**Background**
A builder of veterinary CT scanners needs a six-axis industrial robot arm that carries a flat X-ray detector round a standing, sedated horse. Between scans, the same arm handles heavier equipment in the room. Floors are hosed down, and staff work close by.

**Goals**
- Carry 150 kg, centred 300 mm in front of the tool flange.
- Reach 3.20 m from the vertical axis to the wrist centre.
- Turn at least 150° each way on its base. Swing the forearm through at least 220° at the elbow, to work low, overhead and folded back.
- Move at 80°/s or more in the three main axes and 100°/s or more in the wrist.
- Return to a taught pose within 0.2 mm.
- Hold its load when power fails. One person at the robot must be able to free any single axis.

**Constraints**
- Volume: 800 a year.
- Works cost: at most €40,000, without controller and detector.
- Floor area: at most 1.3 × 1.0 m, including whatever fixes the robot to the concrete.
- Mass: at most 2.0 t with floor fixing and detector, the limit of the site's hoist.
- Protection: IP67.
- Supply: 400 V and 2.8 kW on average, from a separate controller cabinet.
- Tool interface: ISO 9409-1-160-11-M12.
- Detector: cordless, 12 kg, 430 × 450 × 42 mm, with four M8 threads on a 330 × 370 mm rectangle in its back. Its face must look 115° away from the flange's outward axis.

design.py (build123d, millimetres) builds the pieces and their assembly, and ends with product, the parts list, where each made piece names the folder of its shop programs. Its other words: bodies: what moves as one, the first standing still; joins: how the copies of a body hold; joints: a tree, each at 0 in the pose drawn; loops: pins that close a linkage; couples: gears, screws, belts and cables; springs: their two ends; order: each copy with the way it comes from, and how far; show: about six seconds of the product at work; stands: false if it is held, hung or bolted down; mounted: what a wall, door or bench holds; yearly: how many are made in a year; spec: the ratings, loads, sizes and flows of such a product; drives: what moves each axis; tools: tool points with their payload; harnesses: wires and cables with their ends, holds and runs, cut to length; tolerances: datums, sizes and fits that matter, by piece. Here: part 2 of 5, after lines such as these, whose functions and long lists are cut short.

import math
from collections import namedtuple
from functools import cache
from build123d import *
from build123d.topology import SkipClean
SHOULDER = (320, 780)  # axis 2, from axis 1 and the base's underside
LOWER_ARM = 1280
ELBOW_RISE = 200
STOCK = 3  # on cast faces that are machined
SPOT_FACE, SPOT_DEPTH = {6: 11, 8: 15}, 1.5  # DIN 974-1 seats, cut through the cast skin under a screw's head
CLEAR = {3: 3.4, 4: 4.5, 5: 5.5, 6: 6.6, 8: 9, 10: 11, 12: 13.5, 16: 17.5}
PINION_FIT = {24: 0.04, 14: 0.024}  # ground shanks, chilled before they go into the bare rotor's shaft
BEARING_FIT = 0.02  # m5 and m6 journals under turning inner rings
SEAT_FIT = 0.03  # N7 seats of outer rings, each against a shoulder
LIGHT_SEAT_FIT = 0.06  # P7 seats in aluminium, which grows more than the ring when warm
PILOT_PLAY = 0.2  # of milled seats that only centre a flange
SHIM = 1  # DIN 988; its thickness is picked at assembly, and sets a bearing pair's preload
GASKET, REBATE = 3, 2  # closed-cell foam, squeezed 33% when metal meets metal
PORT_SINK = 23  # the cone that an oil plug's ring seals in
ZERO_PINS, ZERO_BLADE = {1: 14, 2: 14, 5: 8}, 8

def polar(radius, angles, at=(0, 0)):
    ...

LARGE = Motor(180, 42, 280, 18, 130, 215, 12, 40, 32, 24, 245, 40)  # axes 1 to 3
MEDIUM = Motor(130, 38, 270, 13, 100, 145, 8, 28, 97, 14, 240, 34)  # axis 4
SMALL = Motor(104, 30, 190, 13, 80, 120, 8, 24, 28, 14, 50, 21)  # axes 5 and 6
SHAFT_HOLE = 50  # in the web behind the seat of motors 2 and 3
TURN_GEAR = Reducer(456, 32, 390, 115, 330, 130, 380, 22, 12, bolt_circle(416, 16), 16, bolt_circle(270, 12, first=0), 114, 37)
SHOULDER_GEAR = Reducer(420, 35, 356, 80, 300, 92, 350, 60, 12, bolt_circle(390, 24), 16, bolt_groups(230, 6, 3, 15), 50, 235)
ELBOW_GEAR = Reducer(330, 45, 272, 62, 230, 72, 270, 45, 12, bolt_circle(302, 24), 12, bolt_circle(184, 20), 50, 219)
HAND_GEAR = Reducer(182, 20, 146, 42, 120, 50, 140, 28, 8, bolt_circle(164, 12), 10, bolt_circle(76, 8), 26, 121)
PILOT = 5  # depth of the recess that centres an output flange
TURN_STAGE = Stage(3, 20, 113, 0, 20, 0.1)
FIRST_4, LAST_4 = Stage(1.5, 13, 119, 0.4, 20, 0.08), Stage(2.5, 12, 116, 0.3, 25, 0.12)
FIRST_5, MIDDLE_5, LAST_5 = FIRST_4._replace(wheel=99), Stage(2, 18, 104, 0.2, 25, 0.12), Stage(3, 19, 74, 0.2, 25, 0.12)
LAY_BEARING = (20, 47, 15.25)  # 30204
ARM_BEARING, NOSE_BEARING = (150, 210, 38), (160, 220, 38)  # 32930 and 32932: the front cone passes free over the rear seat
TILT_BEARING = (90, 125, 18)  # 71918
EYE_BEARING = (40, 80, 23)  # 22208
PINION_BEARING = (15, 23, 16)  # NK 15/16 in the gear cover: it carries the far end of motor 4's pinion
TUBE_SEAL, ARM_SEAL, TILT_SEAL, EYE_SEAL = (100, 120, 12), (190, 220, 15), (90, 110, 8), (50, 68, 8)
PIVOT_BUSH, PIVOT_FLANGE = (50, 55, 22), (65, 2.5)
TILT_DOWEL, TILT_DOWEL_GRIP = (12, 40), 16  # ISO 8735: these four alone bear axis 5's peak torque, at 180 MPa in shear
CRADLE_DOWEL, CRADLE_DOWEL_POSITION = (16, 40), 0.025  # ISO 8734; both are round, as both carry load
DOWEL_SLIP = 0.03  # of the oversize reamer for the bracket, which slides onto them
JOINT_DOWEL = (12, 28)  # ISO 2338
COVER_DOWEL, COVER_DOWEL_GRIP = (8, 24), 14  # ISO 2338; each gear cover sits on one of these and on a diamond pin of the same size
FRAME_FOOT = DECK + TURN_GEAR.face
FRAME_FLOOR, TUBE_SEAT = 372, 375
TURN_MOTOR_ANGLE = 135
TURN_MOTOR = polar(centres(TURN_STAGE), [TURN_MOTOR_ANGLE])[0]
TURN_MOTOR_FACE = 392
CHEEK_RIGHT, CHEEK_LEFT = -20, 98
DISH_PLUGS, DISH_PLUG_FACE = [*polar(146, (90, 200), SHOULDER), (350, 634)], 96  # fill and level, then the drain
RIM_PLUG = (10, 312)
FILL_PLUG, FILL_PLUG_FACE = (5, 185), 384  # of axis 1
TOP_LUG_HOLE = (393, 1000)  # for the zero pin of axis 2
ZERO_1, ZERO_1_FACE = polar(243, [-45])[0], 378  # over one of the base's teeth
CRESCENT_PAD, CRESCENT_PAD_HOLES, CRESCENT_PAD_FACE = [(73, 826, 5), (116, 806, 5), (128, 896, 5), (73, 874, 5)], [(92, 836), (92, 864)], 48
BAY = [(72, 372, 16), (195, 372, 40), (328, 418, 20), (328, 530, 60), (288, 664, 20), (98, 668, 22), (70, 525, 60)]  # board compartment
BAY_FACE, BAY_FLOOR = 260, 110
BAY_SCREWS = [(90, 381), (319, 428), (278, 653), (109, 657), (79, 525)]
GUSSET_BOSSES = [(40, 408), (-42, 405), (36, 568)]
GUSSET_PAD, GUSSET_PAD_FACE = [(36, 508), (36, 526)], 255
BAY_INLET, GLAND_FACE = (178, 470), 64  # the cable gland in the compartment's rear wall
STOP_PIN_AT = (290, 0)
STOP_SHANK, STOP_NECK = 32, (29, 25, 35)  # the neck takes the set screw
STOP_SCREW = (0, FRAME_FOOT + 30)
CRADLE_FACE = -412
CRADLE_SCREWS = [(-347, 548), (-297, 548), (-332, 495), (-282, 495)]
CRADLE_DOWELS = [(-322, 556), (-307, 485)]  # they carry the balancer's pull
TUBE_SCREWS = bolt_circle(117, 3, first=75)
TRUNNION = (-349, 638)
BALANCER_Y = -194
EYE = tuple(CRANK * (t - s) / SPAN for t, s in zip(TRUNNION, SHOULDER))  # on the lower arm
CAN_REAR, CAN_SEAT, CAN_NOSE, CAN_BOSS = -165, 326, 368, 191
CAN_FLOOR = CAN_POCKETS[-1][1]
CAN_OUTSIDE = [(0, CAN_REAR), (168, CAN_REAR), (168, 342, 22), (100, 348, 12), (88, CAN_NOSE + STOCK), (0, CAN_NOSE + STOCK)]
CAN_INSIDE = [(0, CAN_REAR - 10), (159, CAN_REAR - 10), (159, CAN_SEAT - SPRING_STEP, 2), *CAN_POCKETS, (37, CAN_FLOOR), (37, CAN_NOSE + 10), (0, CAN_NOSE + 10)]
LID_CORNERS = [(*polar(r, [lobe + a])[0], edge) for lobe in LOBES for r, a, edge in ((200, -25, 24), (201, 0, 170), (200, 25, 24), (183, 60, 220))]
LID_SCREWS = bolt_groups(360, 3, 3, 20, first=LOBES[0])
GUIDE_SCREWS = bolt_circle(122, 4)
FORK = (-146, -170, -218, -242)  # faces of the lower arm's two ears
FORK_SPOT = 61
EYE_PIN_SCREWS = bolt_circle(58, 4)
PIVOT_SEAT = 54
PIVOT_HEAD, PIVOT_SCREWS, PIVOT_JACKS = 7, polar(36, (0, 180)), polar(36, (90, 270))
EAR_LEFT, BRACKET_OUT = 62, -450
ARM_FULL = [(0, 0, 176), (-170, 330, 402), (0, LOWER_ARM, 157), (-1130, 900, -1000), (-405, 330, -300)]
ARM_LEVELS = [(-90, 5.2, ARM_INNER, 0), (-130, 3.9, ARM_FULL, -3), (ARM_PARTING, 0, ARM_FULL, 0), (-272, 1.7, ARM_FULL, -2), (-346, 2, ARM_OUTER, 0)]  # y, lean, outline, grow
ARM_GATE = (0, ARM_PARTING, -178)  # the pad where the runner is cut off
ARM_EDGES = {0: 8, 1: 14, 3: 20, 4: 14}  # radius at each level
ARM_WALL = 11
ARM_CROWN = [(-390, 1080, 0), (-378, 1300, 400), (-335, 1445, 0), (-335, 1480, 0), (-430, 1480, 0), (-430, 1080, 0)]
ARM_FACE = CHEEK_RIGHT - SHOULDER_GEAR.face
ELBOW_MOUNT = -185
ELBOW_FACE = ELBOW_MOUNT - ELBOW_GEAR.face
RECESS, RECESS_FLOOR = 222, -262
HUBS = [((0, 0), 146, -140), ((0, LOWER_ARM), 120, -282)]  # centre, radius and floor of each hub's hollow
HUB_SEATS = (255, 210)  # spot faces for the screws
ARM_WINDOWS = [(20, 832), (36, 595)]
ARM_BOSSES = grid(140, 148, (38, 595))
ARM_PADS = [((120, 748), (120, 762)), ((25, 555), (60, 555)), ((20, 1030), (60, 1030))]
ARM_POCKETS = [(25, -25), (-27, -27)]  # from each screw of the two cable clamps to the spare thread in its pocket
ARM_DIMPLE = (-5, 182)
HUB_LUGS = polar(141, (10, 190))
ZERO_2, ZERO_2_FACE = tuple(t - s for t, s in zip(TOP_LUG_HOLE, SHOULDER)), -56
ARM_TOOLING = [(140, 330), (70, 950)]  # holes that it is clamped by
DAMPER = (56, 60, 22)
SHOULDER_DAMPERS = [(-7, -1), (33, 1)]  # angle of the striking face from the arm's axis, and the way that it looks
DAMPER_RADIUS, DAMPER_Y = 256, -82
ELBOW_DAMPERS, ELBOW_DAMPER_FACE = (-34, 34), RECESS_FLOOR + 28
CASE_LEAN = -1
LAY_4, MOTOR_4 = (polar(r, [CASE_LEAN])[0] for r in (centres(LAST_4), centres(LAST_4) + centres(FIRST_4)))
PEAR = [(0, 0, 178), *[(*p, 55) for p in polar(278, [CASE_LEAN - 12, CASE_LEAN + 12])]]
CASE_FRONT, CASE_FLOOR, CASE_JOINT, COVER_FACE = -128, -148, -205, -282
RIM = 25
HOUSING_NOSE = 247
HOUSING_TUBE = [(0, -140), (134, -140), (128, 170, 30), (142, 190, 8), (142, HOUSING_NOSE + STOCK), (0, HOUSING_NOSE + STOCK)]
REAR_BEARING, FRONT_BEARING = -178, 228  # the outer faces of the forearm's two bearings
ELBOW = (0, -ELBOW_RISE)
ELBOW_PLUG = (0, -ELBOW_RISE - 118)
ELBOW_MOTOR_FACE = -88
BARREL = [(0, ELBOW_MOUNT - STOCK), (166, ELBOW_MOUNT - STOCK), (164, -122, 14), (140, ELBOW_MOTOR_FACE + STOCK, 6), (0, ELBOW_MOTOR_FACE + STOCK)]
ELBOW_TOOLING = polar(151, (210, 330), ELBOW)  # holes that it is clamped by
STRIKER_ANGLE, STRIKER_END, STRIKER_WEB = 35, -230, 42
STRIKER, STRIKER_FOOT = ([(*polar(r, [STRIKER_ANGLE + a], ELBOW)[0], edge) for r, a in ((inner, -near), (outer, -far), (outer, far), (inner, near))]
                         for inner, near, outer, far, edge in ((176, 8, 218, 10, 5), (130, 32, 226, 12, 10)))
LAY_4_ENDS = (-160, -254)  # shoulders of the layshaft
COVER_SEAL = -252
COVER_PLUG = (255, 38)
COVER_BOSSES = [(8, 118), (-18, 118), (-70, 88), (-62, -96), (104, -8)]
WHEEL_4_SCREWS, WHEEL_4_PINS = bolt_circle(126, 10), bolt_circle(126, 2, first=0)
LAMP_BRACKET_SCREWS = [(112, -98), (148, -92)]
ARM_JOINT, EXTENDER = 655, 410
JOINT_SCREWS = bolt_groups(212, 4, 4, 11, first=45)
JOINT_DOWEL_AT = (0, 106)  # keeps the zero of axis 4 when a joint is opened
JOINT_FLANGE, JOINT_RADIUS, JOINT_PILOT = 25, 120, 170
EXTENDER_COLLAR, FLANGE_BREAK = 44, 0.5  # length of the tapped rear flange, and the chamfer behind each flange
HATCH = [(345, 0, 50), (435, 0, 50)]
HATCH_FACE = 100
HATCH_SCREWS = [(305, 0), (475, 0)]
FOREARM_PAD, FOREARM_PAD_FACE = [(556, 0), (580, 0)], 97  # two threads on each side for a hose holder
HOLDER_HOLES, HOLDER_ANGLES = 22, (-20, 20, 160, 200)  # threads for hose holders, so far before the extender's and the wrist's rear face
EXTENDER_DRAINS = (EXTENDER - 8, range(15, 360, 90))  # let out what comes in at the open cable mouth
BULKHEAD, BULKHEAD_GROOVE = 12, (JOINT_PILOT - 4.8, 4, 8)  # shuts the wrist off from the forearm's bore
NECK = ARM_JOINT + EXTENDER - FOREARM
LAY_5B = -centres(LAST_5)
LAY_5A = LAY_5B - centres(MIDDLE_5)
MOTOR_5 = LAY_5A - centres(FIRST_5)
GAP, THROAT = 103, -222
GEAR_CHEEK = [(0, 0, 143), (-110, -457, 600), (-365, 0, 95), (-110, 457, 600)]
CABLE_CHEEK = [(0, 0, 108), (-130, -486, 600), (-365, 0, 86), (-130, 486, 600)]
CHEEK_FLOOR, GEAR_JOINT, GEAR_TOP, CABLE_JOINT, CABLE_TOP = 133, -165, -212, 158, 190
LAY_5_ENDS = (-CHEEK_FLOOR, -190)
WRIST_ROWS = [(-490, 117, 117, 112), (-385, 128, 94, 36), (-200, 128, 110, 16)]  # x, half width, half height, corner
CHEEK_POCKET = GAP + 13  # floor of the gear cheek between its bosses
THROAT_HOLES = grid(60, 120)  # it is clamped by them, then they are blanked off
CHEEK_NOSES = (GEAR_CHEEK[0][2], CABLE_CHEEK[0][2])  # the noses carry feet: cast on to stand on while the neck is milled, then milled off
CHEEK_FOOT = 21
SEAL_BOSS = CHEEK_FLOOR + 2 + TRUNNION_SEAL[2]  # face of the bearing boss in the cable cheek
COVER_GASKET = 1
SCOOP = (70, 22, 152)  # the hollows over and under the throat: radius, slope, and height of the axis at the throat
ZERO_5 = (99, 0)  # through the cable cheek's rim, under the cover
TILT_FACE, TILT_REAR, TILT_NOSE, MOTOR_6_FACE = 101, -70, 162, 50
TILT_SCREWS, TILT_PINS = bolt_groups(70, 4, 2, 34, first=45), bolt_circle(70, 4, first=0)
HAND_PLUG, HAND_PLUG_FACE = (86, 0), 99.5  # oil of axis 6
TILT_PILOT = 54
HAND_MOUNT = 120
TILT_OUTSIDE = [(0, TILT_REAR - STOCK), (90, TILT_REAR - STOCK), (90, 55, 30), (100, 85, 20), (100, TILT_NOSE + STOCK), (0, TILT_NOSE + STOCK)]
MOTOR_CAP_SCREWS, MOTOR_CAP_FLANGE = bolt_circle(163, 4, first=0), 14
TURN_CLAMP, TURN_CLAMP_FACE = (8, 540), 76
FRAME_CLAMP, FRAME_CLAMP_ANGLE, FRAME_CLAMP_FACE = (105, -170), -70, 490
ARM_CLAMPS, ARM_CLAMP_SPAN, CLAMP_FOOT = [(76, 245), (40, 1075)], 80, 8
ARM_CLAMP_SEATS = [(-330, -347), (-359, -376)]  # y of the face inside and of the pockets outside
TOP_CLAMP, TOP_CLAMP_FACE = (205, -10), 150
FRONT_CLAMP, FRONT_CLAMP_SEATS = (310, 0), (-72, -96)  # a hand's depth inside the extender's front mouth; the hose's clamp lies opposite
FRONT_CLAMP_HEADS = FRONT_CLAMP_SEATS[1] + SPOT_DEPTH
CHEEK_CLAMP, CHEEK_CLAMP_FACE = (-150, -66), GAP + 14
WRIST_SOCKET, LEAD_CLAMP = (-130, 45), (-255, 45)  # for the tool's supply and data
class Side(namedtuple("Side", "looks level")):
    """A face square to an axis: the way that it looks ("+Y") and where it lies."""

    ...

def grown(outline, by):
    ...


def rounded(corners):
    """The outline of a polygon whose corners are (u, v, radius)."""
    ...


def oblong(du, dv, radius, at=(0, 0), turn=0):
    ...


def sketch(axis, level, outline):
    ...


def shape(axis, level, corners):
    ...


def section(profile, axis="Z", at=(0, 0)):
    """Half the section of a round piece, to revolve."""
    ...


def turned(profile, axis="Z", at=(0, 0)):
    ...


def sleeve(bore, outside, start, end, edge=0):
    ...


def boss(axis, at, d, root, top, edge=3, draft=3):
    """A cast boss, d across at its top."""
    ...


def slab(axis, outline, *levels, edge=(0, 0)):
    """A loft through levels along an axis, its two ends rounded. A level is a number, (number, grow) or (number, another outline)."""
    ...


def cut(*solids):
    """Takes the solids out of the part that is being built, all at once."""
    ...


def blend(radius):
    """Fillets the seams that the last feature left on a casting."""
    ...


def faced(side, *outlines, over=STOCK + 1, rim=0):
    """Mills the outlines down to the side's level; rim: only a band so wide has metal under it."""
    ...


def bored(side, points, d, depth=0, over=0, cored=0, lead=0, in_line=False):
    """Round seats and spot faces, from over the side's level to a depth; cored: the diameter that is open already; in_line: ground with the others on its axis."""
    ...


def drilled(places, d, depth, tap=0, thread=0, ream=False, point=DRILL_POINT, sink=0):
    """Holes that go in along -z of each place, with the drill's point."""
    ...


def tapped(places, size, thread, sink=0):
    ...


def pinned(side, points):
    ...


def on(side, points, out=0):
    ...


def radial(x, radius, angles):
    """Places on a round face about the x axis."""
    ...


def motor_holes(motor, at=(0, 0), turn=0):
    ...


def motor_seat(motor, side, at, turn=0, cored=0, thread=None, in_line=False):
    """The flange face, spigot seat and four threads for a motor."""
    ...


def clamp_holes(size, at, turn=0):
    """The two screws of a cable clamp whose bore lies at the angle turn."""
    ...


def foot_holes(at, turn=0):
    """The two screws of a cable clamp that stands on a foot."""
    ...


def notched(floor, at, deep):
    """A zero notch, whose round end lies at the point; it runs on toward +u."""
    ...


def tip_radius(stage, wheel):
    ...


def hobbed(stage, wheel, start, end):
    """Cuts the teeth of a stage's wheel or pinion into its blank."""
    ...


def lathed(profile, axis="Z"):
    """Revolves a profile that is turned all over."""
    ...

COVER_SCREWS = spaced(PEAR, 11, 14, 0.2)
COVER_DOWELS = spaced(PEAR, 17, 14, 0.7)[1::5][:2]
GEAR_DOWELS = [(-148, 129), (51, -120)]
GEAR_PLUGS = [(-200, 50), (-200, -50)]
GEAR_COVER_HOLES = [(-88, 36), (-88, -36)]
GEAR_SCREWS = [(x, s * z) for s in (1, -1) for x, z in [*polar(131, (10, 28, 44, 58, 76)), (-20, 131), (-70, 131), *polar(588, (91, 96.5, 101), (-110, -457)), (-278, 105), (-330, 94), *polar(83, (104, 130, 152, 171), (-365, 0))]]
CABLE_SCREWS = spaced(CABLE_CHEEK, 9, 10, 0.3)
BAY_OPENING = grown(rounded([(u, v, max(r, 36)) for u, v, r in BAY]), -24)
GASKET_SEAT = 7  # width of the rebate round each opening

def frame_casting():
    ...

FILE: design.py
def make_frame():
    with BuildPart() as frame:
        add(frame_casting())
        foot, right, bay = Side("-Z", FRAME_FOOT), Side("-Y", CHEEK_RIGHT), Side("+Y", BAY_FACE)
        faced(foot, [(0, 0, 272), (*STOP_PIN_AT, 40)], rim=150)
        bored(foot, [(0, 0)], TURN_GEAR.spigot, TURN_GEAR.back + 2, cored=368, lead=1, in_line=True)
        tapped(on(foot, TURN_GEAR.case_holes), 12, 21)
        bored(foot, [STOP_PIN_AT], STOP_SHANK, 52, lead=1)
        tapped(on(Side("+X", STOP_PIN_AT[0] + 31), [STOP_SCREW]), 8, 18)
        motor_seat(LARGE, Side("+Z", TURN_MOTOR_FACE), TURN_MOTOR, TURN_MOTOR_ANGLE, 76)
        tube_seat = Side("+Z", TUBE_SEAT)
        bored(tube_seat, [(0, 0)], 132, over=STOCK + 1, cored=80)
        bored(tube_seat, [(0, 0)], TUBE_SEAL[0], 22, over=STOCK + 1, lead=1, in_line=True)
        tapped(on(tube_seat, TUBE_SCREWS, STOCK), 6, 23)
        tapped(on(Side("+Z", FRAME_CLAMP_FACE), clamp_holes("arm", FRAME_CLAMP, FRAME_CLAMP_ANGLE)), 6, 13)
        tapped(on(Side("-X", TURN_CLAMP_FACE), clamp_holes("main", TURN_CLAMP, 90)), 6, 13)
        bored(right, [SHOULDER], 434, over=STOCK + 1, cored=338)
        bored(right, [SHOULDER], SHOULDER_GEAR.spigot, 42, cored=338, lead=1, in_line=True)
        tapped(on(right, moved(SHOULDER_GEAR.case_holes, SHOULDER)), 12, 24)
        motor_seat(LARGE, Side("+Y", CHEEK_LEFT), SHOULDER, cored=112, in_line=True)
        drilled(on(Side("+Y", CHEEK_LEFT - 12), [SHOULDER]), SHAFT_HOLE, 11)
        faced(bay, grown(rounded(BAY), 4), rim=40)
        faced(Side("+Y", BAY_FACE - REBATE), grown(BAY_OPENING, GASKET_SEAT), over=REBATE + 0.5, rim=GASKET_SEAT)
        tapped(on(bay, BAY_SCREWS), 6, 14)
        tapped(on(Side("-X", GLAND_FACE), [BAY_INLET]), 40, 22)
        tapped(on(Side("+Y", 257), GUSSET_BOSSES), 12, 31)
        tapped(on(Side("+Y", GUSSET_PAD_FACE), GUSSET_PAD), 6, 13)
        tapped(on(Side("+Y", CRESCENT_PAD_FACE), CRESCENT_PAD_HOLES), 12, 21)
        drilled(on(Side("+Z", ZERO_1_FACE), [ZERO_1]), ZERO_PINS[1], ZERO_1_FACE - FRAME_FOOT + 2, ream=True)
        drilled(on(Side("+Y", 42), [TOP_LUG_HOLE]), ZERO_PINS[2], 60, ream=True)
        tapped(on(Side("+Y", 272), [RIM_PLUG]) + on(Side("+Y", DISH_PLUG_FACE), DISH_PLUGS) + on(Side("+Z", FILL_PLUG_FACE), [FILL_PLUG]), 20, 17, PORT_SINK)
        drilled(on(Side("+Y", 250), [RIM_PLUG]), 10, 70)  # oil ways
        drilled(on(Side("+Y", DISH_PLUG_FACE), DISH_PLUGS) + on(Side("+Z", FILL_PLUG_FACE), [FILL_PLUG]), 10, 40)
        faced(Side("-Y", CRADLE_FACE), oblong(190, 170, 12, (-305, 505)))
        tapped(on(Side("-Y", CRADLE_FACE), CRADLE_SCREWS), 16, 25)
        drilled(on(Side("-Y", CRADLE_FACE), CRADLE_DOWELS), CRADLE_DOWEL[0], CRADLE_DOWEL[1] / 2 + 2, ream=True, point=118)
        bored(Side("-Y", 0), [TRUNNION], 100, over=STOCK + 1)
        bored(Side("+Y", EAR_LEFT), [TRUNNION], 92, over=STOCK + 2)
        bored(Side("+Y", EAR_LEFT), [TRUNNION], PIVOT_SEAT, EAR_LEFT + 1, lead=1)
        tapped(on(Side("+Y", EAR_LEFT), moved(PIVOT_SCREWS, TRUNNION)), 6, 13)
    return frame.part


def moved(points, by):
    return [(u + by[0], v + by[1]) for u, v in points]


def arm_face(level, z):
    """y of one of the lower arm's leaning faces at a height."""
    y, lean = ARM_LEVELS[level][:2]
    return y - z * math.tan(math.radians(lean))


def pad_face(at):
    return arm_face(-1, at[1]) - 7


def arm_body(wall=0):
    """The lower arm's faceted beam or, with a wall, the room inside it."""
    wires = []
    for (y, lean, outline, grow), inward in zip(ARM_LEVELS, (-1, -0.5, 0, 0.5, 1)):
        face = sketch("Y", 0, grown(outline, grow - wall * (0.5 if abs(inward) == 1 else 1)))
        wires.append(face.outer_wire().rotate(Axis.X, lean).translate((0, y + inward * wall, 0)))
    beam = Solid.make_loft(wires, ruled=True)
    for level, radius in ({} if wall else ARM_EDGES).items():
        beam = beam.fillet(radius, [e for e in beam.edges() if all(abs((e @ t).Y - arm_face(level, (e @ t).Z)) < 0.01 for t in (0, 0.5, 1))])
    return beam


def shoulder_damper(angle, way):
    """Where a damper of axis 2 sits on the lower arm: z looks the way that it strikes."""
    return Rot(0, angle, 0) * Side("+X" if way > 0 else "-X", -way * DAMPER[2]).place((DAMPER_Y, DAMPER_RADIUS))


def by_elbow(radius, angle, behind=0):
    """A point round axis 3 at an angle from the arm; behind: moved across, away from the striker."""
    return polar(behind, [angle - 90 - math.copysign(90, angle)], polar(radius, [angle - 90], (0, LOWER_ARM))[0])[0]


def elbow_damper(angle):
    return Side("+Y", ELBOW_DAMPER_FACE).place(by_elbow(196, angle), turn=angle - 90)


@cache
def lower_arm_skin():
    top = (0, LOWER_ARM)
    with BuildPart() as arm:
        add(arm_body())
        extrude(shape("X", -200, ARM_CROWN), 450, dir=(1, 0, 0), mode=Mode.SUBTRACT)
        cut(slab("Y", oblong(600, 700, 20), ARM_FACE, 0), boss("Y", top, 2 * RECESS, -150, RECESS_FLOOR, 6))
        add([boss("Y", (0, 0), 326, -135, ARM_FACE + PILOT + STOCK, 0), boss("Y", top, 256, -270, ELBOW_FACE + PILOT + STOCK, 0)])
        blend(6)
        ear = [(*EYE, 56), (-95, -105, 24), (-125, 75, 24)]
        add([slab("Y", ear, FORK[1] + 8, FORK[0] + STOCK, edge=(3, 6)), slab("Y", ear, FORK[3] - STOCK, FORK[2] - 8, edge=(6, 3))])
        blend(6)
        add([boss("Y", EYE, 57, FORK[1] + 10, FORK[1] - STOCK, 0), boss("Y", EYE, 57, FORK[2] - 10, FORK[2] + STOCK, 0)])
        for angle, way in SHOULDER_DAMPERS:
            lug = rounded([(-135, 226, 6), (-52, 226, 6), (-52, 290, 10), (-135, 345, 6)])
            add(slab("X", lug, -way * DAMPER[2], -way * (DAMPER[2] + 34), edge=(2, 5)).rotate(Axis.Y, angle))
        add([slab("Y", oblong(72, 94, 8, by_elbow(206, a, 14), a - 90), -275, ELBOW_DAMPER_FACE + DAMPER[2]) for a in ELBOW_DAMPERS])  # seats and abutments
        add([boss("Y", p, 28, arm_face(0, p[1]) - 8, arm_face(0, p[1]) + 12, 5, 8) for p in ARM_BOSSES])
        blend(6)
        add([slab("Y", [(*a, 14), (*b, 14)], (arm_face(-1, a[1]) + 6, 2), pad_face(ARM_PADS[-1][0]), edge=(0, 3)) for a, b in ARM_PADS])  # cast level: it lies on them to be milled
        blend(6)
        for start, end in (((-140, -190, 150), (-109, -190, 268)), ((-104, -192, 380), (-136, -246, 1090))):  # ribs along the rear face
            way = Vector(end) - Vector(start)
            add(Plane(start, z_dir=way).location * turned([(0, 0), (7, 0, 6), (7, way.length, 6), (0, way.length)]))
        add(boss("Y", ZERO_2, 28, -120, ZERO_2_FACE, 2, 1))
        add(boss("Z", ARM_GATE[:2], 44, -160, ARM_GATE[2], 0, 0))
    return arm.part


@cache
def lower_arm_room():
    """What the main core leaves hollow: the beam, both hubs and two windows."""
    with BuildPart() as room:
        add(arm_body(ARM_WALL))
        add(slab("Y", oblong(600, LOWER_ARM + 120, 20, (0, LOWER_ARM / 2 - 30)), -420, -148), mode=Mode.INTERSECT)
        extrude(shape("X", -200, [(y + ARM_WALL, *rest) for y, *rest in ARM_CROWN]), 450, dir=(1, 0, 0), mode=Mode.SUBTRACT)
        cut(boss("Y", (0, LOWER_ARM), 2 * (RECESS + ARM_WALL), -140, HUBS[1][2] - 8, 12))
        cut(*[slab("Y", oblong(ARM_CLAMP_SPAN + 28, 84, 10, at), (-420, 6), inside) for at, (inside, _) in zip(ARM_CLAMPS, ARM_CLAMP_SEATS)])
        add([boss("Y", at, 2 * radius, -420, floor - STOCK, 6, 1.2) for at, radius, floor in HUBS])
        cut(*[boss("Y", p, 16, HUBS[0][2], HUBS[0][2] - 20, 2) for p in HUB_LUGS])
        add([slab("Y", [(x, z - 18, 30), (x, z + 18, 30)], -210, -100) for x, z in ARM_WINDOWS])
    return room.part


@cache
def lower_arm_casting():
    return lower_arm_skin() - lower_arm_room()


def make_lower_arm():
    top = (0, LOWER_ARM)
    with BuildPart() as arm:
        add(lower_arm_casting())
        for gear, face, (at, _, floor), seat in zip((SHOULDER_GEAR, ELBOW_GEAR), (ARM_FACE, ELBOW_FACE), HUBS, HUB_SEATS):
            bored(Side("+Y", face + PILOT), [at], gear.output + 34, over=STOCK + 1)
            bored(Side("+Y", face + PILOT), [at], gear.output + PILOT_PLAY, PILOT, lead=1)
            bored(Side("-Y", floor), [at], seat, over=STOCK + 1)
            drilled(on(Side("+Y", face), moved(gear.out_holes, at)), CLEAR[gear.out_screw], face - floor + 4)
        bored(Side("+Y", FORK[0]), [EYE], 70, over=STOCK + 1)
        bored(Side("-Y", FORK[3]), [EYE], 78, over=STOCK + 1)
        tapped(on(Side("-Y", FORK[3]), moved(EYE_PIN_SCREWS, EYE)), 6, 10)
        bored(Side("-Y", FORK[3]), [EYE], EYE_BEARING[0], FORK[0] - FORK[3] + 1, lead=1)
        cut(turned(sleeve(0, FORK_SPOT, FORK[2], FORK[1]), "Y", EYE))  # back spot faces inside the fork
        faced(Side("+Y", ELBOW_DAMPER_FACE), *[oblong(74, 74, 10.5, by_elbow(192, a, -6.8), a - 90) for a in ELBOW_DAMPERS], over=50)
        tapped([shoulder_damper(*d) for d in SHOULDER_DAMPERS] + [elbow_damper(a) for a in ELBOW_DAMPERS], 8, 16)
        tapped([Side("+Y", arm_face(0, p[1]) + 12).place(p) for p in ARM_BOSSES], 8, 12)
        for a, b in ARM_PADS[:-1]:
            faced(Side("-Y", pad_face(a)), [(*a, 18), (*b, 18)], over=20)
        tapped([Side("-Y", pad_face(a)).place(p) for a, b in ARM_PADS for p in ([a, b] if a[1] == b[1] else [a])], 8, 10)
        drilled([Side("+Y", arm_face(0, z) + 0.5).place((x, z)) for x, z in ARM_TOOLING], CLEAR[6], 40)
        drilled([Side("-Y", arm_face(-1, z) - 0.5).place((x, z)) for x, z in ARM_TOOLING], CLEAR[6], 16)
        for at, (inside, outside), spare in zip(ARM_CLAMPS, ARM_CLAMP_SEATS, ARM_POCKETS):
            threads = [(x, z + step) for (x, z), step in zip(foot_holes(at), spare)]
            faced(Side("-Y", outside), *[[(*a, 11), (*b, 11)] for a, b in zip(foot_holes(at), threads)], over=13)
            drilled(on(Side("-Y", outside), foot_holes(at)), CLEAR[6], inside - outside + 1)
            tapped(on(Side("-Y", outside), threads), 8, 9)
        bored(Side("-Y", ARM_CLAMP_SEATS[0][1]), [ARM_DIMPLE], 30, over=7)
        tapped(on(Side("-Y", HUBS[0][2] - 20), HUB_LUGS), 6, 10)
        drilled(on(Side("+Y", ZERO_2_FACE), [ZERO_2], 5), ZERO_PINS[2], 25, ream=True, point=118)
        notched(Side("+Y", RECESS_FLOOR - 8), (ARM_FULL[2][2] - 1, LOWER_ARM), 9)
    return arm.part


@cache
def arm_housing_casting():
    with BuildPart() as housing:
        add(slab("X", PEAR, CASE_JOINT - STOCK, (CASE_FRONT - 4, -4), edge=(0, 16)))
        revolve(section(HOUSING_TUBE, "X"), Axis.X)
        fillet(housing.edges(Select.NEW), 14)
        add(slab("X", oblong(142, 142, 22, MOTOR_4, CASE_LEAN), -150, CASE_FRONT + STOCK))
        blend(3)
        add(slab("Y", [(*ELBOW, 150), (160, -60, 24), (-116, -60, 24)], -128, ELBOW_MOTOR_FACE - 4, edge=(14, 8)))
        add(turned(BARREL, "Y", ELBOW))
        for x in (-132, 104):  # webs from the barrel to the tube
            add(slab("X", rounded([(-120, -290, 8), (70, -125, 20), (70, -60, 8), (-120, -60, 8)]), x, x + 22, edge=(6, 6)))
        add(slab("Y", rounded(STRIKER_FOOT), ELBOW_MOUNT, (ELBOW_MOUNT + STRIKER_WEB, -1.5), edge=(0, 6)))
        add(slab("Y", rounded(STRIKER), -170, (STRIKER_END, -1), edge=(0, 3)))
        blend(4)
        add(slab("Z", oblong(340, 44, 12, (30, -10)), (110, 4), 146, edge=(0, 5)))  # rail for extra loads
        blend(6)
        add(slab("Z", oblong(74, 44, 10, TOP_CLAMP), (115, 3), TOP_CLAMP_FACE, edge=(0, 3)))
        add(boss("Y", ELBOW_PLUG, 40, -100, -76))
        blend(3)
        # cored rooms
        room = slab("X", grown(PEAR, -RIM), CASE_JOINT - 10, (CASE_FLOOR, -1), edge=(0, 6))
        cut(room.cut(boss("X", (0, 0), 240, -140, REAR_BEARING - STOCK), boss("X", LAY_4, 74, -140, LAY_4_ENDS[0] - STOCK)))
        bore = turned([(0, -200), (102, -200), (102, -144), (94, -144), (94, -128, 4), (120, -112, 10), (115, 160, 10), (101, 178, 4), (101, 194), (107, 194), (107, 260), (0, 260)], "X")
        cut(bore.cut(slab("Y", oblong(232, 228, 30, ELBOW), ELBOW_MOTOR_FACE - 20, 200)))
        cut(turned(sleeve(0, 60, -160, -110), "X", MOTOR_4))
        cut(turned([(0, -195), (131, -195), (131, -141), (126, -141), (124, -122, 8), (60, -122, 10), (47, -110, 3), (0, -110)], "Y", ELBOW), boss("Y", ELBOW, 116, -80, ELBOW_MOTOR_FACE - 12))
        cut(slab("Y", oblong(204, 204, 24, ELBOW), ELBOW_MOTOR_FACE + STOCK, 200))
    return housing.part


def make_arm_housing():
    with BuildPart() as housing:
        add(arm_housing_casting())
        joint, nose, mount = Side("-X", CASE_JOINT), Side("+X", HOUSING_NOSE), Side("-Y", ELBOW_MOUNT)
        faced(joint, grown(PEAR, 4), rim=RIM + 10)
        tapped(on(joint, COVER_SCREWS), 8, 16)
        bored(Side("-X", REAR_BEARING), [(0, 0)], 246, over=STOCK + 1, cored=200)
        bored(Side("-X", REAR_BEARING), [(0, 0)], ARM_BEARING[1] - SEAT_FIT, ARM_BEARING[2], cored=184, lead=1, in_line=True)
        bored(Side("-X", LAY_4_ENDS[0]), [LAY_4], 76, over=STOCK + 1)
        bearing_seat(Side("-X", LAY_4_ENDS[0]), [LAY_4])
        bored(nose, [(0, 0)], 290, over=STOCK + 1, cored=210)
        bored(nose, [(0, 0)], NOSE_BEARING[1] - SEAT_FIT, HOUSING_NOSE - FRONT_BEARING + NOSE_BEARING[2], cored=198, lead=1, in_line=True)
        notched(Side("+Y", 139), (HOUSING_NOSE - 10, 0), 4)
        notched(Side("-Y", ELBOW_MOUNT + 8), (165, -ELBOW_RISE), 12)
        motor_seat(MEDIUM, Side("+X", CASE_FRONT), MOTOR_4, CASE_LEAN, 56, thread=18)
        bored(mount, [ELBOW], 338, over=STOCK + 1, cored=258)
        bored(mount, [ELBOW], ELBOW_GEAR.spigot, ELBOW_GEAR.back + 2, cored=246, lead=1, in_line=True)
        tapped(on(mount, moved(ELBOW_GEAR.case_holes, ELBOW)), 12, 24)
        motor_seat(LARGE, Side("+Y", ELBOW_MOTOR_FACE), ELBOW, cored=112, in_line=True)
        drilled(on(Side("+Y", ELBOW_MOTOR_FACE - 12), [ELBOW]), SHAFT_HOLE, 11)
        tapped(on(Side("+Z", TOP_CLAMP_FACE), clamp_holes("elbow", TOP_CLAMP, 90)), 6, 13)
        tapped(on(Side("+Z", 146), [(-95, -10), (135, -10)]), 12, 15)
        drilled(on(mount, ELBOW_TOOLING, STOCK), CLEAR[6], 92)
        drilled(on(joint, COVER_DOWELS), COVER_DOWEL[0], 76, ream=True)
        tapped(on(Side("+Y", -76), [ELBOW_PLUG]), 20, 17, PORT_SINK)
        drilled(on(Side("+Y", -98), [ELBOW_PLUG]), 10, 30)
    return housing.part


def bearing_seat(side, points, shim=0):
    """The blind seat of a layshaft's bearing, relieved under the inner ring."""
    bored(side, points, LAY_BEARING[1] - SEAT_FIT, LAY_BEARING[2] + shim, lead=1)
    bored(side, points, 38, LAY_BEARING[2] + 2.5)


def gear_cover_casting():
    with BuildPart() as cover:
        add(slab("X", PEAR, CASE_JOINT + STOCK, (-252, -4), (COVER_FACE, -40)))
        fillet(cover.edges().filter_by(Plane.YZ).filter_by_position(Axis.X, -300, -250), 10)
        add([boss("X", p, 20, -275, COVER_FACE - 3, 2, 10) for p in COVER_BOSSES] + [boss("X", COVER_PLUG, 36, -275, COVER_FACE - 3, 2, 10)])
        room = slab("X", grown(PEAR, -RIM), CASE_JOINT + 10, (-246, -2), (-268, -22))
        cut(room.cut(boss("X", (0, 0), 140, -280, COVER_SEAL + STOCK), *[boss("X", p, d, -280, LAY_4_ENDS[1] + STOCK) for p, d in ((LAY_4, 80), (MOTOR_4, 46))],
                     *[boss("X", p, 24, -280, -258) for p in LAMP_BRACKET_SCREWS]))
    return cover.part


def make_gear_cover():
    with BuildPart() as cover:
        add(gear_cover_casting())
        joint, back = Side("+X", CASE_JOINT), Side("-X", COVER_FACE)
        faced(joint, grown(PEAR, 4), rim=RIM + 10)
        bored(Side("+X", COVER_SEAL), [(0, 0)], 146, over=STOCK + 1)
        bored(Side("+X", COVER_SEAL), [(0, 0)], 110, COVER_SEAL - COVER_FACE + 0.5)
        bored(Side("+X", COVER_SEAL), [(0, 0)], TUBE_SEAL[1], TUBE_SEAL[2], cored=110, lead=1)
        bored(Side("+X", LAY_4_ENDS[1]), [LAY_4], 86, over=STOCK + 1)
        bearing_seat(Side("+X", LAY_4_ENDS[1]), [LAY_4], SHIM)
        bored(Side("+X", LAY_4_ENDS[1]), [MOTOR_4], 52, over=STOCK + 1)
        bored(Side("+X", LAY_4_ENDS[1]), [MOTOR_4], PINION_BEARING[1] - SEAT_FIT, PINION_BEARING[2], lead=1)
        bored(Side("+X", LAY_4_ENDS[1]), [MOTOR_4], PINION_BEARING[0] + 3, PINION_BEARING[2] + 3)
        faced(Side("-X", -232), *[[(*a, 8.5), (*b, 8.5)] for a, b in zip(COVER_SCREWS, outward(PEAR, COVER_SCREWS, 14))], over=42)
        drilled(on(joint, COVER_SCREWS), CLEAR[8], 28)
        drilled(on(joint, COVER_DOWELS), COVER_DOWEL[0], 12, ream=True)
        tapped(on(back, COVER_BOSSES, 3), 8, 8)
        tapped(on(back, LAMP_BRACKET_SCREWS), 6, 13)
        tapped(on(back, [COVER_PLUG], 3), 20, 21, PORT_SINK)
    return cover.part


def outward(outline, points, by):
    """Each point moved toward the nearest place on an outline."""
    rim = sketch("Z", 0, outline).outer_wire()
    return [tuple(Vector(p) + (rim.closest_points(Vertex(*p, 0))[0] - Vector(p)).normalized() * by)[:2] for p in points]


FOREARM_CAST = [(45, REAR_BEARING - STOCK), (78, REAR_BEARING - STOCK), (78, -138), (73, -128, 6), (73, 176, 6), (83, 186), (83, FRONT_BEARING - 4), (98, FRONT_BEARING - STOCK), (98, 510, 40), (91, 545, 40),
                (91, ARM_JOINT - JOINT_FLANGE - 4, 3), (JOINT_RADIUS + STOCK, ARM_JOINT - JOINT_FLANGE - STOCK), (JOINT_RADIUS + STOCK, ARM_JOINT + STOCK),
                (80, ARM_JOINT + STOCK), (80, 545, 30), (88, 510, 30), (88, 285, 20), (68, 235, 30), (68, 195, 30), (61, 170, 30), (61, -115, 20), (45, -142, 10)]
ARM_JOURNAL, NOSE_JOURNAL = (size[0] / 2 + BEARING_FIT for size in (ARM_BEARING, NOSE_BEARING))  # at this size m6 gives twice as much; the waist between them stays as cast
FOREARM_REAR = [(50, REAR_BEARING + 6), (50, REAR_BEARING, -1), (ARM_JOURNAL, REAR_BEARING, -1.5), (ARM_JOURNAL, -130), (76, -128), (76, 176), (NOSE_JOURNAL, 188), (NOSE_JOURNAL, FRONT_BEARING),
                (ARM_SEAL[0] / 2, FRONT_BEARING, -2), (ARM_SEAL[0] / 2, 252), (99, 256)]
FOREARM_FRONT = [(94, ARM_JOINT - JOINT_FLANGE), (JOINT_RADIUS, ARM_JOINT - JOINT_FLANGE), (JOINT_RADIUS, ARM_JOINT, -1.5), (JOINT_PILOT / 2, ARM_JOINT, -1), (JOINT_PILOT / 2, ARM_JOINT - 6)]


def forearm_casting():
    with BuildPart() as arm:
        revolve(section(FOREARM_CAST, "X"), Axis.X)
        add([slab("Y", grown(HATCH, 3), (s * 70, 12), s * (HATCH_FACE + STOCK)) for s in (1, -1)])
        add([slab("Y", [(*p, 13) for p in FOREARM_PAD], (s * 85, 2), s * FOREARM_PAD_FACE, edge=(0, 2)) for s in (1, -1)])
        cut(slab("Y", grown(HATCH, -20), -120, 120))
    return arm.part

def make_forearm():
    with BuildPart() as arm:
        add(forearm_casting())
        rear, front = REAR_BEARING - 10, ARM_JOINT + 10
        revolve(section([*FOREARM_REAR, (130, 256), (130, rear), (40, rear), (40, FOREARM_REAR[0][1])], "X"), Axis.X, mode=Mode.SUBTRACT)
        behind = ARM_JOINT - JOINT_FLANGE - 6
        revolve(section([*FOREARM_FRONT, (70, ARM_JOINT - 6), (70, front), (130, front), (130, behind), (94, behind)], "X"), Axis.X, mode=Mode.SUBTRACT)
        for side in (Side("+Y", HATCH_FACE), Side("-Y", -HATCH_FACE)):
            faced(side, grown(HATCH, 8))
            tapped(on(side, HATCH_SCREWS), 6, 13)
        tapped(on(Side("+Y", FOREARM_PAD_FACE), FOREARM_PAD) + on(Side("-Y", -FOREARM_PAD_FACE), FOREARM_PAD), 6, 10)
        notched(Side("+Y", 95), (261, 0), 4)
        drilled(on(Side("+X", ARM_JOINT), [JOINT_DOWEL_AT]), JOINT_DOWEL[0], JOINT_DOWEL[1] / 2 + 2, ream=True)
        tapped(on(Side("-X", REAR_BEARING), WHEEL_4_SCREWS), 10, 23)
        pinned(Side("-X", REAR_BEARING), WHEEL_4_PINS)
        drilled(on(Side("+X", ARM_JOINT), JOINT_SCREWS), CLEAR[12], JOINT_FLANGE + 1)
    return arm.part


EXTENDER_CAST = [(76, -PILOT - STOCK), (90, -PILOT - STOCK), (92, -STOCK - 1), (JOINT_RADIUS + STOCK, -STOCK), (JOINT_RADIUS + STOCK, EXTENDER_COLLAR), (92, 50, 6), (92, EXTENDER - JOINT_FLANGE - 4, 2),
                 (JOINT_RADIUS + STOCK, EXTENDER - JOINT_FLANGE - STOCK), (JOINT_RADIUS + STOCK, EXTENDER + STOCK), (92, EXTENDER + STOCK + 1), (90, EXTENDER + PILOT + STOCK),
                 (76, EXTENDER + PILOT + STOCK), (76, EXTENDER - 20, 20), (83.5, EXTENDER - 40, 20), (83.5, 55, 20), (76, 35, 20)]
JOINT_SPIGOT = (JOINT_PILOT - PILOT_PLAY) / 2
SPIGOT_END = [(70, PILOT), (JOINT_SPIGOT, PILOT, -1), (JOINT_SPIGOT, 0), (JOINT_RADIUS, 0, -1.5)]  # outward from a joint face


def extender_casting():
    with BuildPart() as tube:
        revolve(section(EXTENDER_CAST, "X"), Axis.X)
        add([slab("Z", oblong(32, 52, 8, FRONT_CLAMP), (s * FRONT_CLAMP_SEATS[0], 1), s * FRONT_CLAMP_SEATS[1], edge=(0, 2)) for s in (1, -1)])
    return tube.part


def make_extender():
    with BuildPart() as tube:
        add(extender_casting())
        run_out = -EXTENDER_COLLAR - 2 * FLANGE_BREAK
        rear = [*SPIGOT_END, (JOINT_RADIUS, -EXTENDER_COLLAR), (JOINT_RADIUS - 2 * FLANGE_BREAK, run_out), (130, run_out), (130, 12), (70, 12)]
        front = [*SPIGOT_END, (JOINT_RADIUS, -JOINT_FLANGE, -FLANGE_BREAK), (94, -JOINT_FLANGE), (94, -JOINT_FLANGE - 6), (130, -JOINT_FLANGE - 6), (130, 12), (70, 12)]
        revolve(section([(r, -x, *e) for r, x, *e in rear], "X"), Axis.X, mode=Mode.SUBTRACT)
        revolve(section([(r, EXTENDER + x, *e) for r, x, *e in front], "X"), Axis.X, mode=Mode.SUBTRACT)
        tapped(on(Side("-X", 0), JOINT_SCREWS), 12, 24)
        drilled(on(Side("-X", 0), [JOINT_DOWEL_AT]) + on(Side("+X", EXTENDER), [JOINT_DOWEL_AT]), JOINT_DOWEL[0], JOINT_DOWEL[1] / 2 + 2, ream=True)
        for seat, size in ((Side("-Z", FRONT_CLAMP_HEADS), "wrist"), (Side("+Z", -FRONT_CLAMP_HEADS), "hose")):
            bored(seat, clamp_holes(size, FRONT_CLAMP), SPOT_FACE[6], over=SPOT_DEPTH + 1)
            drilled(on(seat, clamp_holes(size, FRONT_CLAMP)), CLEAR[6], 24)
        drilled(radial(EXTENDER_DRAINS[0], JOINT_RADIUS, EXTENDER_DRAINS[1]), CLEAR[6], 46)
        tapped(radial(HOLDER_HOLES, JOINT_RADIUS, HOLDER_ANGLES), 6, 10)
        drilled(on(Side("+X", EXTENDER), JOINT_SCREWS), CLEAR[12], JOINT_FLANGE + 1)
    return tube.part


def scoops(wall=0):
    radius, slope, height = SCOOP
    return [Rot(a, 0, 0) * Pos(THROAT, 0, height) * Rot(0, slope, 0) * turned(sleeve(0, 2 * (radius + wall), -180, 50), "X") for a in (0, 180)]


def wrist_casting():
    with BuildPart() as wrist:
        loft([sketch("X", x, oblong(2 * y, 2 * z, r)) for x, y, z, r in WRIST_ROWS], ruled=True)
        add(turned([(0, NECK - STOCK), (JOINT_RADIUS, NECK - STOCK), (JOINT_RADIUS, -470, 40), (92, -385), (0, -385)], "X"))
        blend(10)
        add(slab("Y", GEAR_CHEEK, GEAR_JOINT - STOCK, (-GAP + 6, -3), edge=(0, 14)))
        add(slab("Y", CABLE_CHEEK, (GAP - 6, 3), CABLE_JOINT + STOCK, edge=(14, 0)))
        for joint, s in ((GEAR_JOINT, -1), (CABLE_JOINT, 1)):
            add(slab("Y", oblong(56, 66, 4, (118, 0)), joint + s * STOCK, joint - s * CHEEK_FOOT))
        cut(slab("Z", oblong(500, 2 * GAP, 48, (THROAT + 250, 0)), -160, 160))
        cut(*scoops())
        # cored rooms
        cut(slab("Y", grown(GEAR_CHEEK, -24), GEAR_JOINT - 10, -CHEEK_FLOOR - STOCK, edge=(0, 3)))
        bosses = [boss("Y", (x, 0), d, -GAP, GEAR_JOINT) for x, d in ((0, 156), (LAY_5B, 80), (LAY_5A, 80))]
        cut(slab("Y", grown(GEAR_CHEEK, -28), GEAR_JOINT + 10, (-CHEEK_POCKET, -1), edge=(0, 5)).cut(*bosses, slab("Y", oblong(250, 300, 10, (MOTOR_5 - 65, 0)), GEAR_JOINT, -GAP)))
        cut(slab("Y", grown(CABLE_CHEEK, -18), CHEEK_CLAMP_FACE, CABLE_JOINT + 10, edge=(6, 0)).cut(boss("Y", (0, 0), 150, GAP, SEAL_BOSS + STOCK)))
        cut(slab("X", oblong(160, 160, 78), NECK - 10, -492, (-480, oblong(196, 196, 90)), (-412, oblong(200, 172, 36)), (-275, oblong(200, 184, 16)), (THROAT - 16, oblong(150, 190, 16))).cut(*scoops(12)))
        cut(slab("Y", oblong(150, 122, 22, (MOTOR_5 - 10, 0)), 80, 150))
        cut(turned(sleeve(0, 102, -150, 150), "Y"))
    return wrist.part


def make_wrist_body():
    with BuildPart() as wrist:
        add(wrist_casting())
        neck, gears, cables = Side("-X", NECK), Side("-Y", GEAR_JOINT), Side("+Y", CABLE_JOINT)
        for (looks, joint), nose in zip((gears, cables), CHEEK_NOSES):
            low, high = polar(nose + 12.2, (-22, 22))
            beyond = [(*low, 12), (160, low[1], 12), (160, high[1], 12), (*high, 12), (0, 0, -nose - 0.1)]
            faced(Side(looks, joint - math.copysign(CHEEK_FOOT + 1, joint)), beyond, over=CHEEK_FOOT + STOCK + 2)
        bored(neck, [(0, 0)], 2 * JOINT_RADIUS + 6, over=STOCK + 1, cored=156)
        bored(neck, [(0, 0)], JOINT_PILOT, PILOT + BULKHEAD + 0.2, cored=156, lead=1)
        tapped(radial(NECK + HOLDER_HOLES, JOINT_RADIUS, HOLDER_ANGLES), 6, 12)
        tapped(on(neck, JOINT_SCREWS), 12, 28)
        drilled(on(neck, [JOINT_DOWEL_AT]), JOINT_DOWEL[0], JOINT_DOWEL[1] / 2 + 2, ream=True)
        faced(gears, grown(GEAR_CHEEK, 4), rim=34)
        faced(Side("-Y", -CHEEK_FLOOR), grown(GEAR_CHEEK, -26), over=STOCK + 3)
        tapped(on(gears, GEAR_SCREWS), 8, 21)
        drilled(on(gears, GEAR_DOWELS), COVER_DOWEL[0], 70, ream=True)
        bearing_seat(Side("-Y", -CHEEK_FLOOR), [(LAY_5A, 0), (LAY_5B, 0)])
        bored(Side("-Y", -CHEEK_FLOOR), [(MOTOR_5, 0)], 36, CHEEK_FLOOR - GAP + STOCK + 1)
        faced(cables, grown(CABLE_CHEEK, 4), rim=28)
        bored(Side("+Y", SEAL_BOSS), [(0, 0)], 158, over=STOCK + 1, cored=98)
        drilled(on(cables, [ZERO_5]), ZERO_PINS[5], CABLE_JOINT - GAP + 2, ream=True)
        tapped(on(cables, CABLE_SCREWS), 6, 13)
        motor_seat(SMALL, Side("+Y", -GAP), (MOTOR_5, 0))
        for side in (Side("-Y", -CHEEK_FLOOR), Side("+Y", SEAL_BOSS)):
            bored(side, [(0, 0)], TILT_SEAL[1], abs(side.level) - GAP + 1, cored=98)
            bored(side, [(0, 0)], TILT_BEARING[1] - LIGHT_SEAT_FIT, abs(side.level) - CHEEK_FLOOR + TILT_BEARING[2], cored=110, lead=1, in_line=True)
        throat = Side("+X", THROAT - SPOT_DEPTH)
        bored(throat, THROAT_HOLES, SPOT_FACE[8], over=SPOT_DEPTH + 1)
        tapped(on(throat, THROAT_HOLES), 8, 18)
        tapped(on(Side("+Y", CHEEK_CLAMP_FACE), clamp_holes("cheek", CHEEK_CLAMP)), 6, 12)
        tapped(on(Side("+Y", CHEEK_CLAMP_FACE), clamp_holes("lead", LEAD_CLAMP)), 6, 15)
    return wrist.part


def wrist_gear_cover_casting():
    with BuildPart() as cover:
        add(slab("Y", GEAR_CHEEK, GEAR_JOINT + STOCK, (-184, -1.5), (GEAR_TOP, -34)))
        fillet(cover.edges().filter_by(Plane.XZ).filter_by_position(Axis.Y, -220, -180), 12)
        add(turned([(70, GEAR_TOP + 2), (80, GEAR_TOP + 2), (77, GEAR_TOP - 4, 1.5), (73, GEAR_TOP - 4, 1.5)], "Y"))
        add([boss("Y", (x, 0), 62, GEAR_TOP + 2, GEAR_TOP - 3, 2, 20) for x in (LAY_5A, LAY_5B)])
        room = slab("Y", grown(GEAR_CHEEK, -24), GEAR_JOINT + 10, (-191, -1), (-203, -16))
        cut(room.cut(*[boss("Y", (x, 0), 80, GEAR_TOP, LAY_5_ENDS[1] + STOCK) for x in (LAY_5A, LAY_5B)], *[boss("Y", p, 36, GEAR_TOP, -194) for p in GEAR_PLUGS]))
    return cover.part


def make_wrist_gear_cover():
    with BuildPart() as cover:
        add(wrist_gear_cover_casting())
        joint, shafts = Side("+Y", GEAR_JOINT), [(LAY_5A, 0), (LAY_5B, 0)]
        faced(joint, grown(GEAR_CHEEK, 4), rim=34)
        bored(Side("+Y", LAY_5_ENDS[1]), shafts, 86, over=STOCK + 1)
        bearing_seat(Side("+Y", LAY_5_ENDS[1]), shafts, SHIM)
        drilled(on(joint, GEAR_SCREWS), CLEAR[8], 17)
        drilled(on(joint, GEAR_DOWELS), COVER_DOWEL[0], 12, ream=True)
        bored(Side("-Y", GEAR_JOINT - 16), GEAR_SCREWS, 18, over=32)
        tapped(on(Side("-Y", GEAR_TOP), GEAR_PLUGS), 20, 21, PORT_SINK)
        drilled(on(Side("-Y", GEAR_TOP - 3), [p for shaft in shafts for p in polar(24, (90, 270), shaft)]), 5, 3)
        drilled(on(Side("-Y", GEAR_TOP), GEAR_COVER_HOLES), 8, 3)
    return cover.part


def wrist_cable_cover_casting():
    with BuildPart() as cover:
        add(slab("Y", CABLE_CHEEK, CABLE_JOINT + COVER_GASKET - STOCK, (CABLE_TOP, -4), edge=(0, 18)))
        cut(slab("Y", grown(CABLE_CHEEK, -18), CABLE_JOINT - 10, (CABLE_TOP - 6, -2), edge=(0, 8)))
    return cover.part


def make_wrist_cable_cover():
    with BuildPart() as cover:
        add(wrist_cable_cover_casting())
        joint = Side("-Y", CABLE_JOINT + COVER_GASKET)
        faced(joint, grown(CABLE_CHEEK, 4), rim=28)
        drilled(on(joint, CABLE_SCREWS), CLEAR[6], 15)
        faced(Side("+Y", CABLE_JOINT + 15), *[[(*a, 6.5), (*b, 6.5)] for a, b in zip(CABLE_SCREWS, outward(CABLE_CHEEK, CABLE_SCREWS, 10))], over=18)
        tapped(on(Side("+Y", CABLE_TOP), [WRIST_SOCKET]), 20, 10)
    return cover.part


def tilt_housing_casting():
    with BuildPart() as tilt:
        revolve(section(TILT_OUTSIDE, "X"), Axis.X)
        add([boss("Y", (0, 0), 116, s * 40, s * (TILT_FACE + STOCK), 3, 5) for s in (1, -1)])
        cut(turned([(0, -80), (73, -80), (73, MOTOR_6_FACE - STOCK), (32, MOTOR_6_FACE - STOCK), (32, 78, 5), (66, 78, 6), (66, HAND_MOUNT + STOCK), (89, HAND_MOUNT + STOCK), (89, 170), (0, 170)], "X"))
    return tilt.part


TILT_REAR_CUT = [(104, TILT_REAR), (75, TILT_REAR, -1), (75, MOTOR_6_FACE), (SMALL.spigot / 2, MOTOR_6_FACE, -1), (SMALL.spigot / 2, MOTOR_6_FACE + 6), (28, MOTOR_6_FACE + 6)]
TILT_NOSE_CUT = [(104, TILT_NOSE), (92, TILT_NOSE, -1), (92, HAND_MOUNT), (HAND_GEAR.spigot / 2, HAND_MOUNT, -1), (HAND_GEAR.spigot / 2, HAND_MOUNT - 30), (62, HAND_MOUNT - 30)]


def make_tilt_housing():
    with BuildPart() as tilt:
        add(tilt_housing_casting())
        for path, beyond in ((TILT_REAR_CUT, TILT_REAR - 10), (TILT_NOSE_CUT, TILT_NOSE + 10)):
            revolve(section([*path, (path[-1][0], beyond), (path[0][0], beyond)], "X"), Axis.X, mode=Mode.SUBTRACT)
        for side in (Side("+Y", TILT_FACE), Side("-Y", -TILT_FACE)):
            bored(side, [(0, 0)], 122, over=STOCK + 1)
            bored(side, [(0, 0)], TILT_PILOT, PILOT + 1, lead=1, in_line=True)
            tapped(on(side, TILT_SCREWS), 10, 19)
        bored(Side("+Y", TILT_FACE), [(0, 0)], 46, 34)
        drilled(on(Side("-Y", -TILT_FACE), TILT_PINS), TILT_DOWEL[0], TILT_DOWEL_GRIP + 2, ream=True)
        drilled(on(Side("+Y", 100), [ZERO_5]), ZERO_PINS[5], 14, ream=True)
        notched(Side("+Y", 97), (TILT_NOSE - 10, 0), 4)
        tapped(on(Side("+Z", HAND_PLUG_FACE), [HAND_PLUG]), 10, 14)
        drilled(on(Side("+Z", HAND_PLUG_FACE), [HAND_PLUG]), 6, 38)
        tapped(on(Side("+X", HAND_MOUNT), HAND_GEAR.case_holes), 8, 17)
        tapped(on(Side("-X", MOTOR_6_FACE), motor_holes(SMALL)), 8, 14)
        tapped(on(Side("-X", TILT_REAR), MOTOR_CAP_SCREWS), 6, 13)
    return tilt.part


def motor_cap_casting():
    with BuildPart() as cap:
        revolve(section([(69, -STOCK), (90, -STOCK), (89.5, MOTOR_CAP_FLANGE, 2), (74, MOTOR_CAP_FLANGE, 2), (70, 92, 22), (0, 92), (0, 86), (64.5, 86, 16)]), Axis.Z)
    return cap.part


def make_motor_cap():
    with BuildPart() as cap:
        add(motor_cap_casting())
        bored(Side("-Z", 0), [(0, 0)], 186, over=STOCK + 1, cored=132)
        drilled(on(Side("-Z", 0), MOTOR_CAP_SCREWS), CLEAR[6], MOTOR_CAP_FLANGE + 1)
        bored(Side("+Z", MOTOR_CAP_FLANGE - SPOT_DEPTH), MOTOR_CAP_SCREWS, SPOT_FACE[6], over=SPOT_DEPTH + 1)
    return cap.part


def balancer_casting():
    with BuildPart() as can:
        revolve(section(CAN_OUTSIDE, "X"), Axis.X)
        add([boss("Y", (0, 0), 92, s * 150, s * (CAN_BOSS + STOCK), 3, 5) for s in (1, -1)])
        add(slab("X", rounded(LID_CORNERS), CAN_REAR - STOCK, CAN_REAR + 28, edge=(0, 4)))
        add(slab("Y", [(60, 178, 20), (25, 156, 8), (95, 156, 8)], -9, 9, edge=(3, 3)))  # lifting lug
        revolve(section(CAN_INSIDE, "X"), Axis.X, mode=Mode.SUBTRACT)
    return can.part


def make_balancer_housing():
    with BuildPart() as can:
        add(balancer_casting())
        rear, nose = Side("-X", CAN_REAR), Side("+X", CAN_NOSE)
        bored(rear, [(0, 0)], 412, over=STOCK + 1, cored=318)
        tapped(on(rear, LID_SCREWS), 12, 32)
        bored(nose, [(0, 0)], 186, over=STOCK + 1, cored=70)
        bored(nose, [(0, 0)], 80, CAN_NOSE - CAN_FLOOR + 1, cored=70, lead=1)
        tapped(on(nose, GUIDE_SCREWS), 10, CAN_NOSE - CAN_FLOOR - 2)
        for side in (Side("+Y", CAN_BOSS), Side("-Y", -CAN_BOSS)):
            bored(side, [(0, 0)], 100, over=STOCK + 1)
            bored(side, [(0, 0)], PIVOT_BUSH[1], PIVOT_BUSH[2] + 1, lead=1, in_line=True)
        drilled(on(Side("+Y", 9), [(60, 181)]), 14, 19)
    return can.part


def cradle_bracket_casting():
    with BuildPart() as bracket:
        add(slab("Y", [(*TRUNNION, 62), (-334, 486, 24), (-270, 486, 24)], CRADLE_FACE + STOCK, (BRACKET_OUT - STOCK, -2), edge=(0, 10)))
        add(boss("Y", TRUNNION, 96, CRADLE_FACE, 2 * BALANCER_Y + STOCK))
        blend(6)
    return bracket.part


def make_cradle_bracket():
    with BuildPart() as bracket:
        add(cradle_bracket_casting())
        outside = Side("-Y", BRACKET_OUT)
        faced(Side("+Y", CRADLE_FACE), oblong(210, 126, 12, (-315, 519)), over=16)
        bored(Side("+Y", 2 * BALANCER_Y), [TRUNNION], 104, over=STOCK + 1)
        bored(outside, [TRUNNION], 92, over=STOCK + 1)
        bored(outside, [TRUNNION], PIVOT_SEAT, 2 * BALANCER_Y - BRACKET_OUT + 0.5, lead=1)
        tapped(on(outside, moved(PIVOT_SCREWS, TRUNNION)), 6, 13)
        bored(Side("-Y", CRADLE_FACE - 28), CRADLE_SCREWS, 28, over=14)
        drilled(on(Side("+Y", CRADLE_FACE), CRADLE_SCREWS), CLEAR[16], 29)
        drilled(on(Side("+Y", CRADLE_FACE), CRADLE_DOWELS), CRADLE_DOWEL[0] + DOWEL_SLIP, CRADLE_DOWEL[1] / 2 + 2, ream=True)
    return bracket.part


# ======== gears and turned pieces


def round_piece(profile):
    with BuildPart() as piece:
        lathed(profile)
    return piece.part


def motor_pinion(stage, motor, grip, neck, width, bearing=None):
    """Its shank is shrunk into the motor's shaft, whose end is z = 0; bearing: the needles that run on a journal at its far end."""
    shank, tip = (motor.bore + PINION_FIT[motor.bore]) / 2, tip_radius(stage, False)
    collar, end = motor.bore / 2 + 1.25, neck + width
    nose = [(bearing[0] / 2, end), (bearing[0] / 2, end + bearing[2] + 3, -1.5), (0, end + bearing[2] + 3)] if bearing else [(0, end)]
    with BuildPart() as pinion:
        lathed([(0, -grip), (shank, -grip, -1), (shank, 0), (collar, 0), (collar, neck), (tip, neck), (tip, end), *nose])
        hobbed(stage, False, neck, end)
    return pinion.part


def make_turn_pinion():
    return motor_pinion(TURN_STAGE, LARGE, 35, 10, 26)


def make_forearm_pinion():
    return motor_pinion(FIRST_4, MEDIUM, 22, 5, 22, PINION_BEARING)


def make_wrist_pinion():
    return motor_pinion(FIRST_5, SMALL, 22, 5, 22)
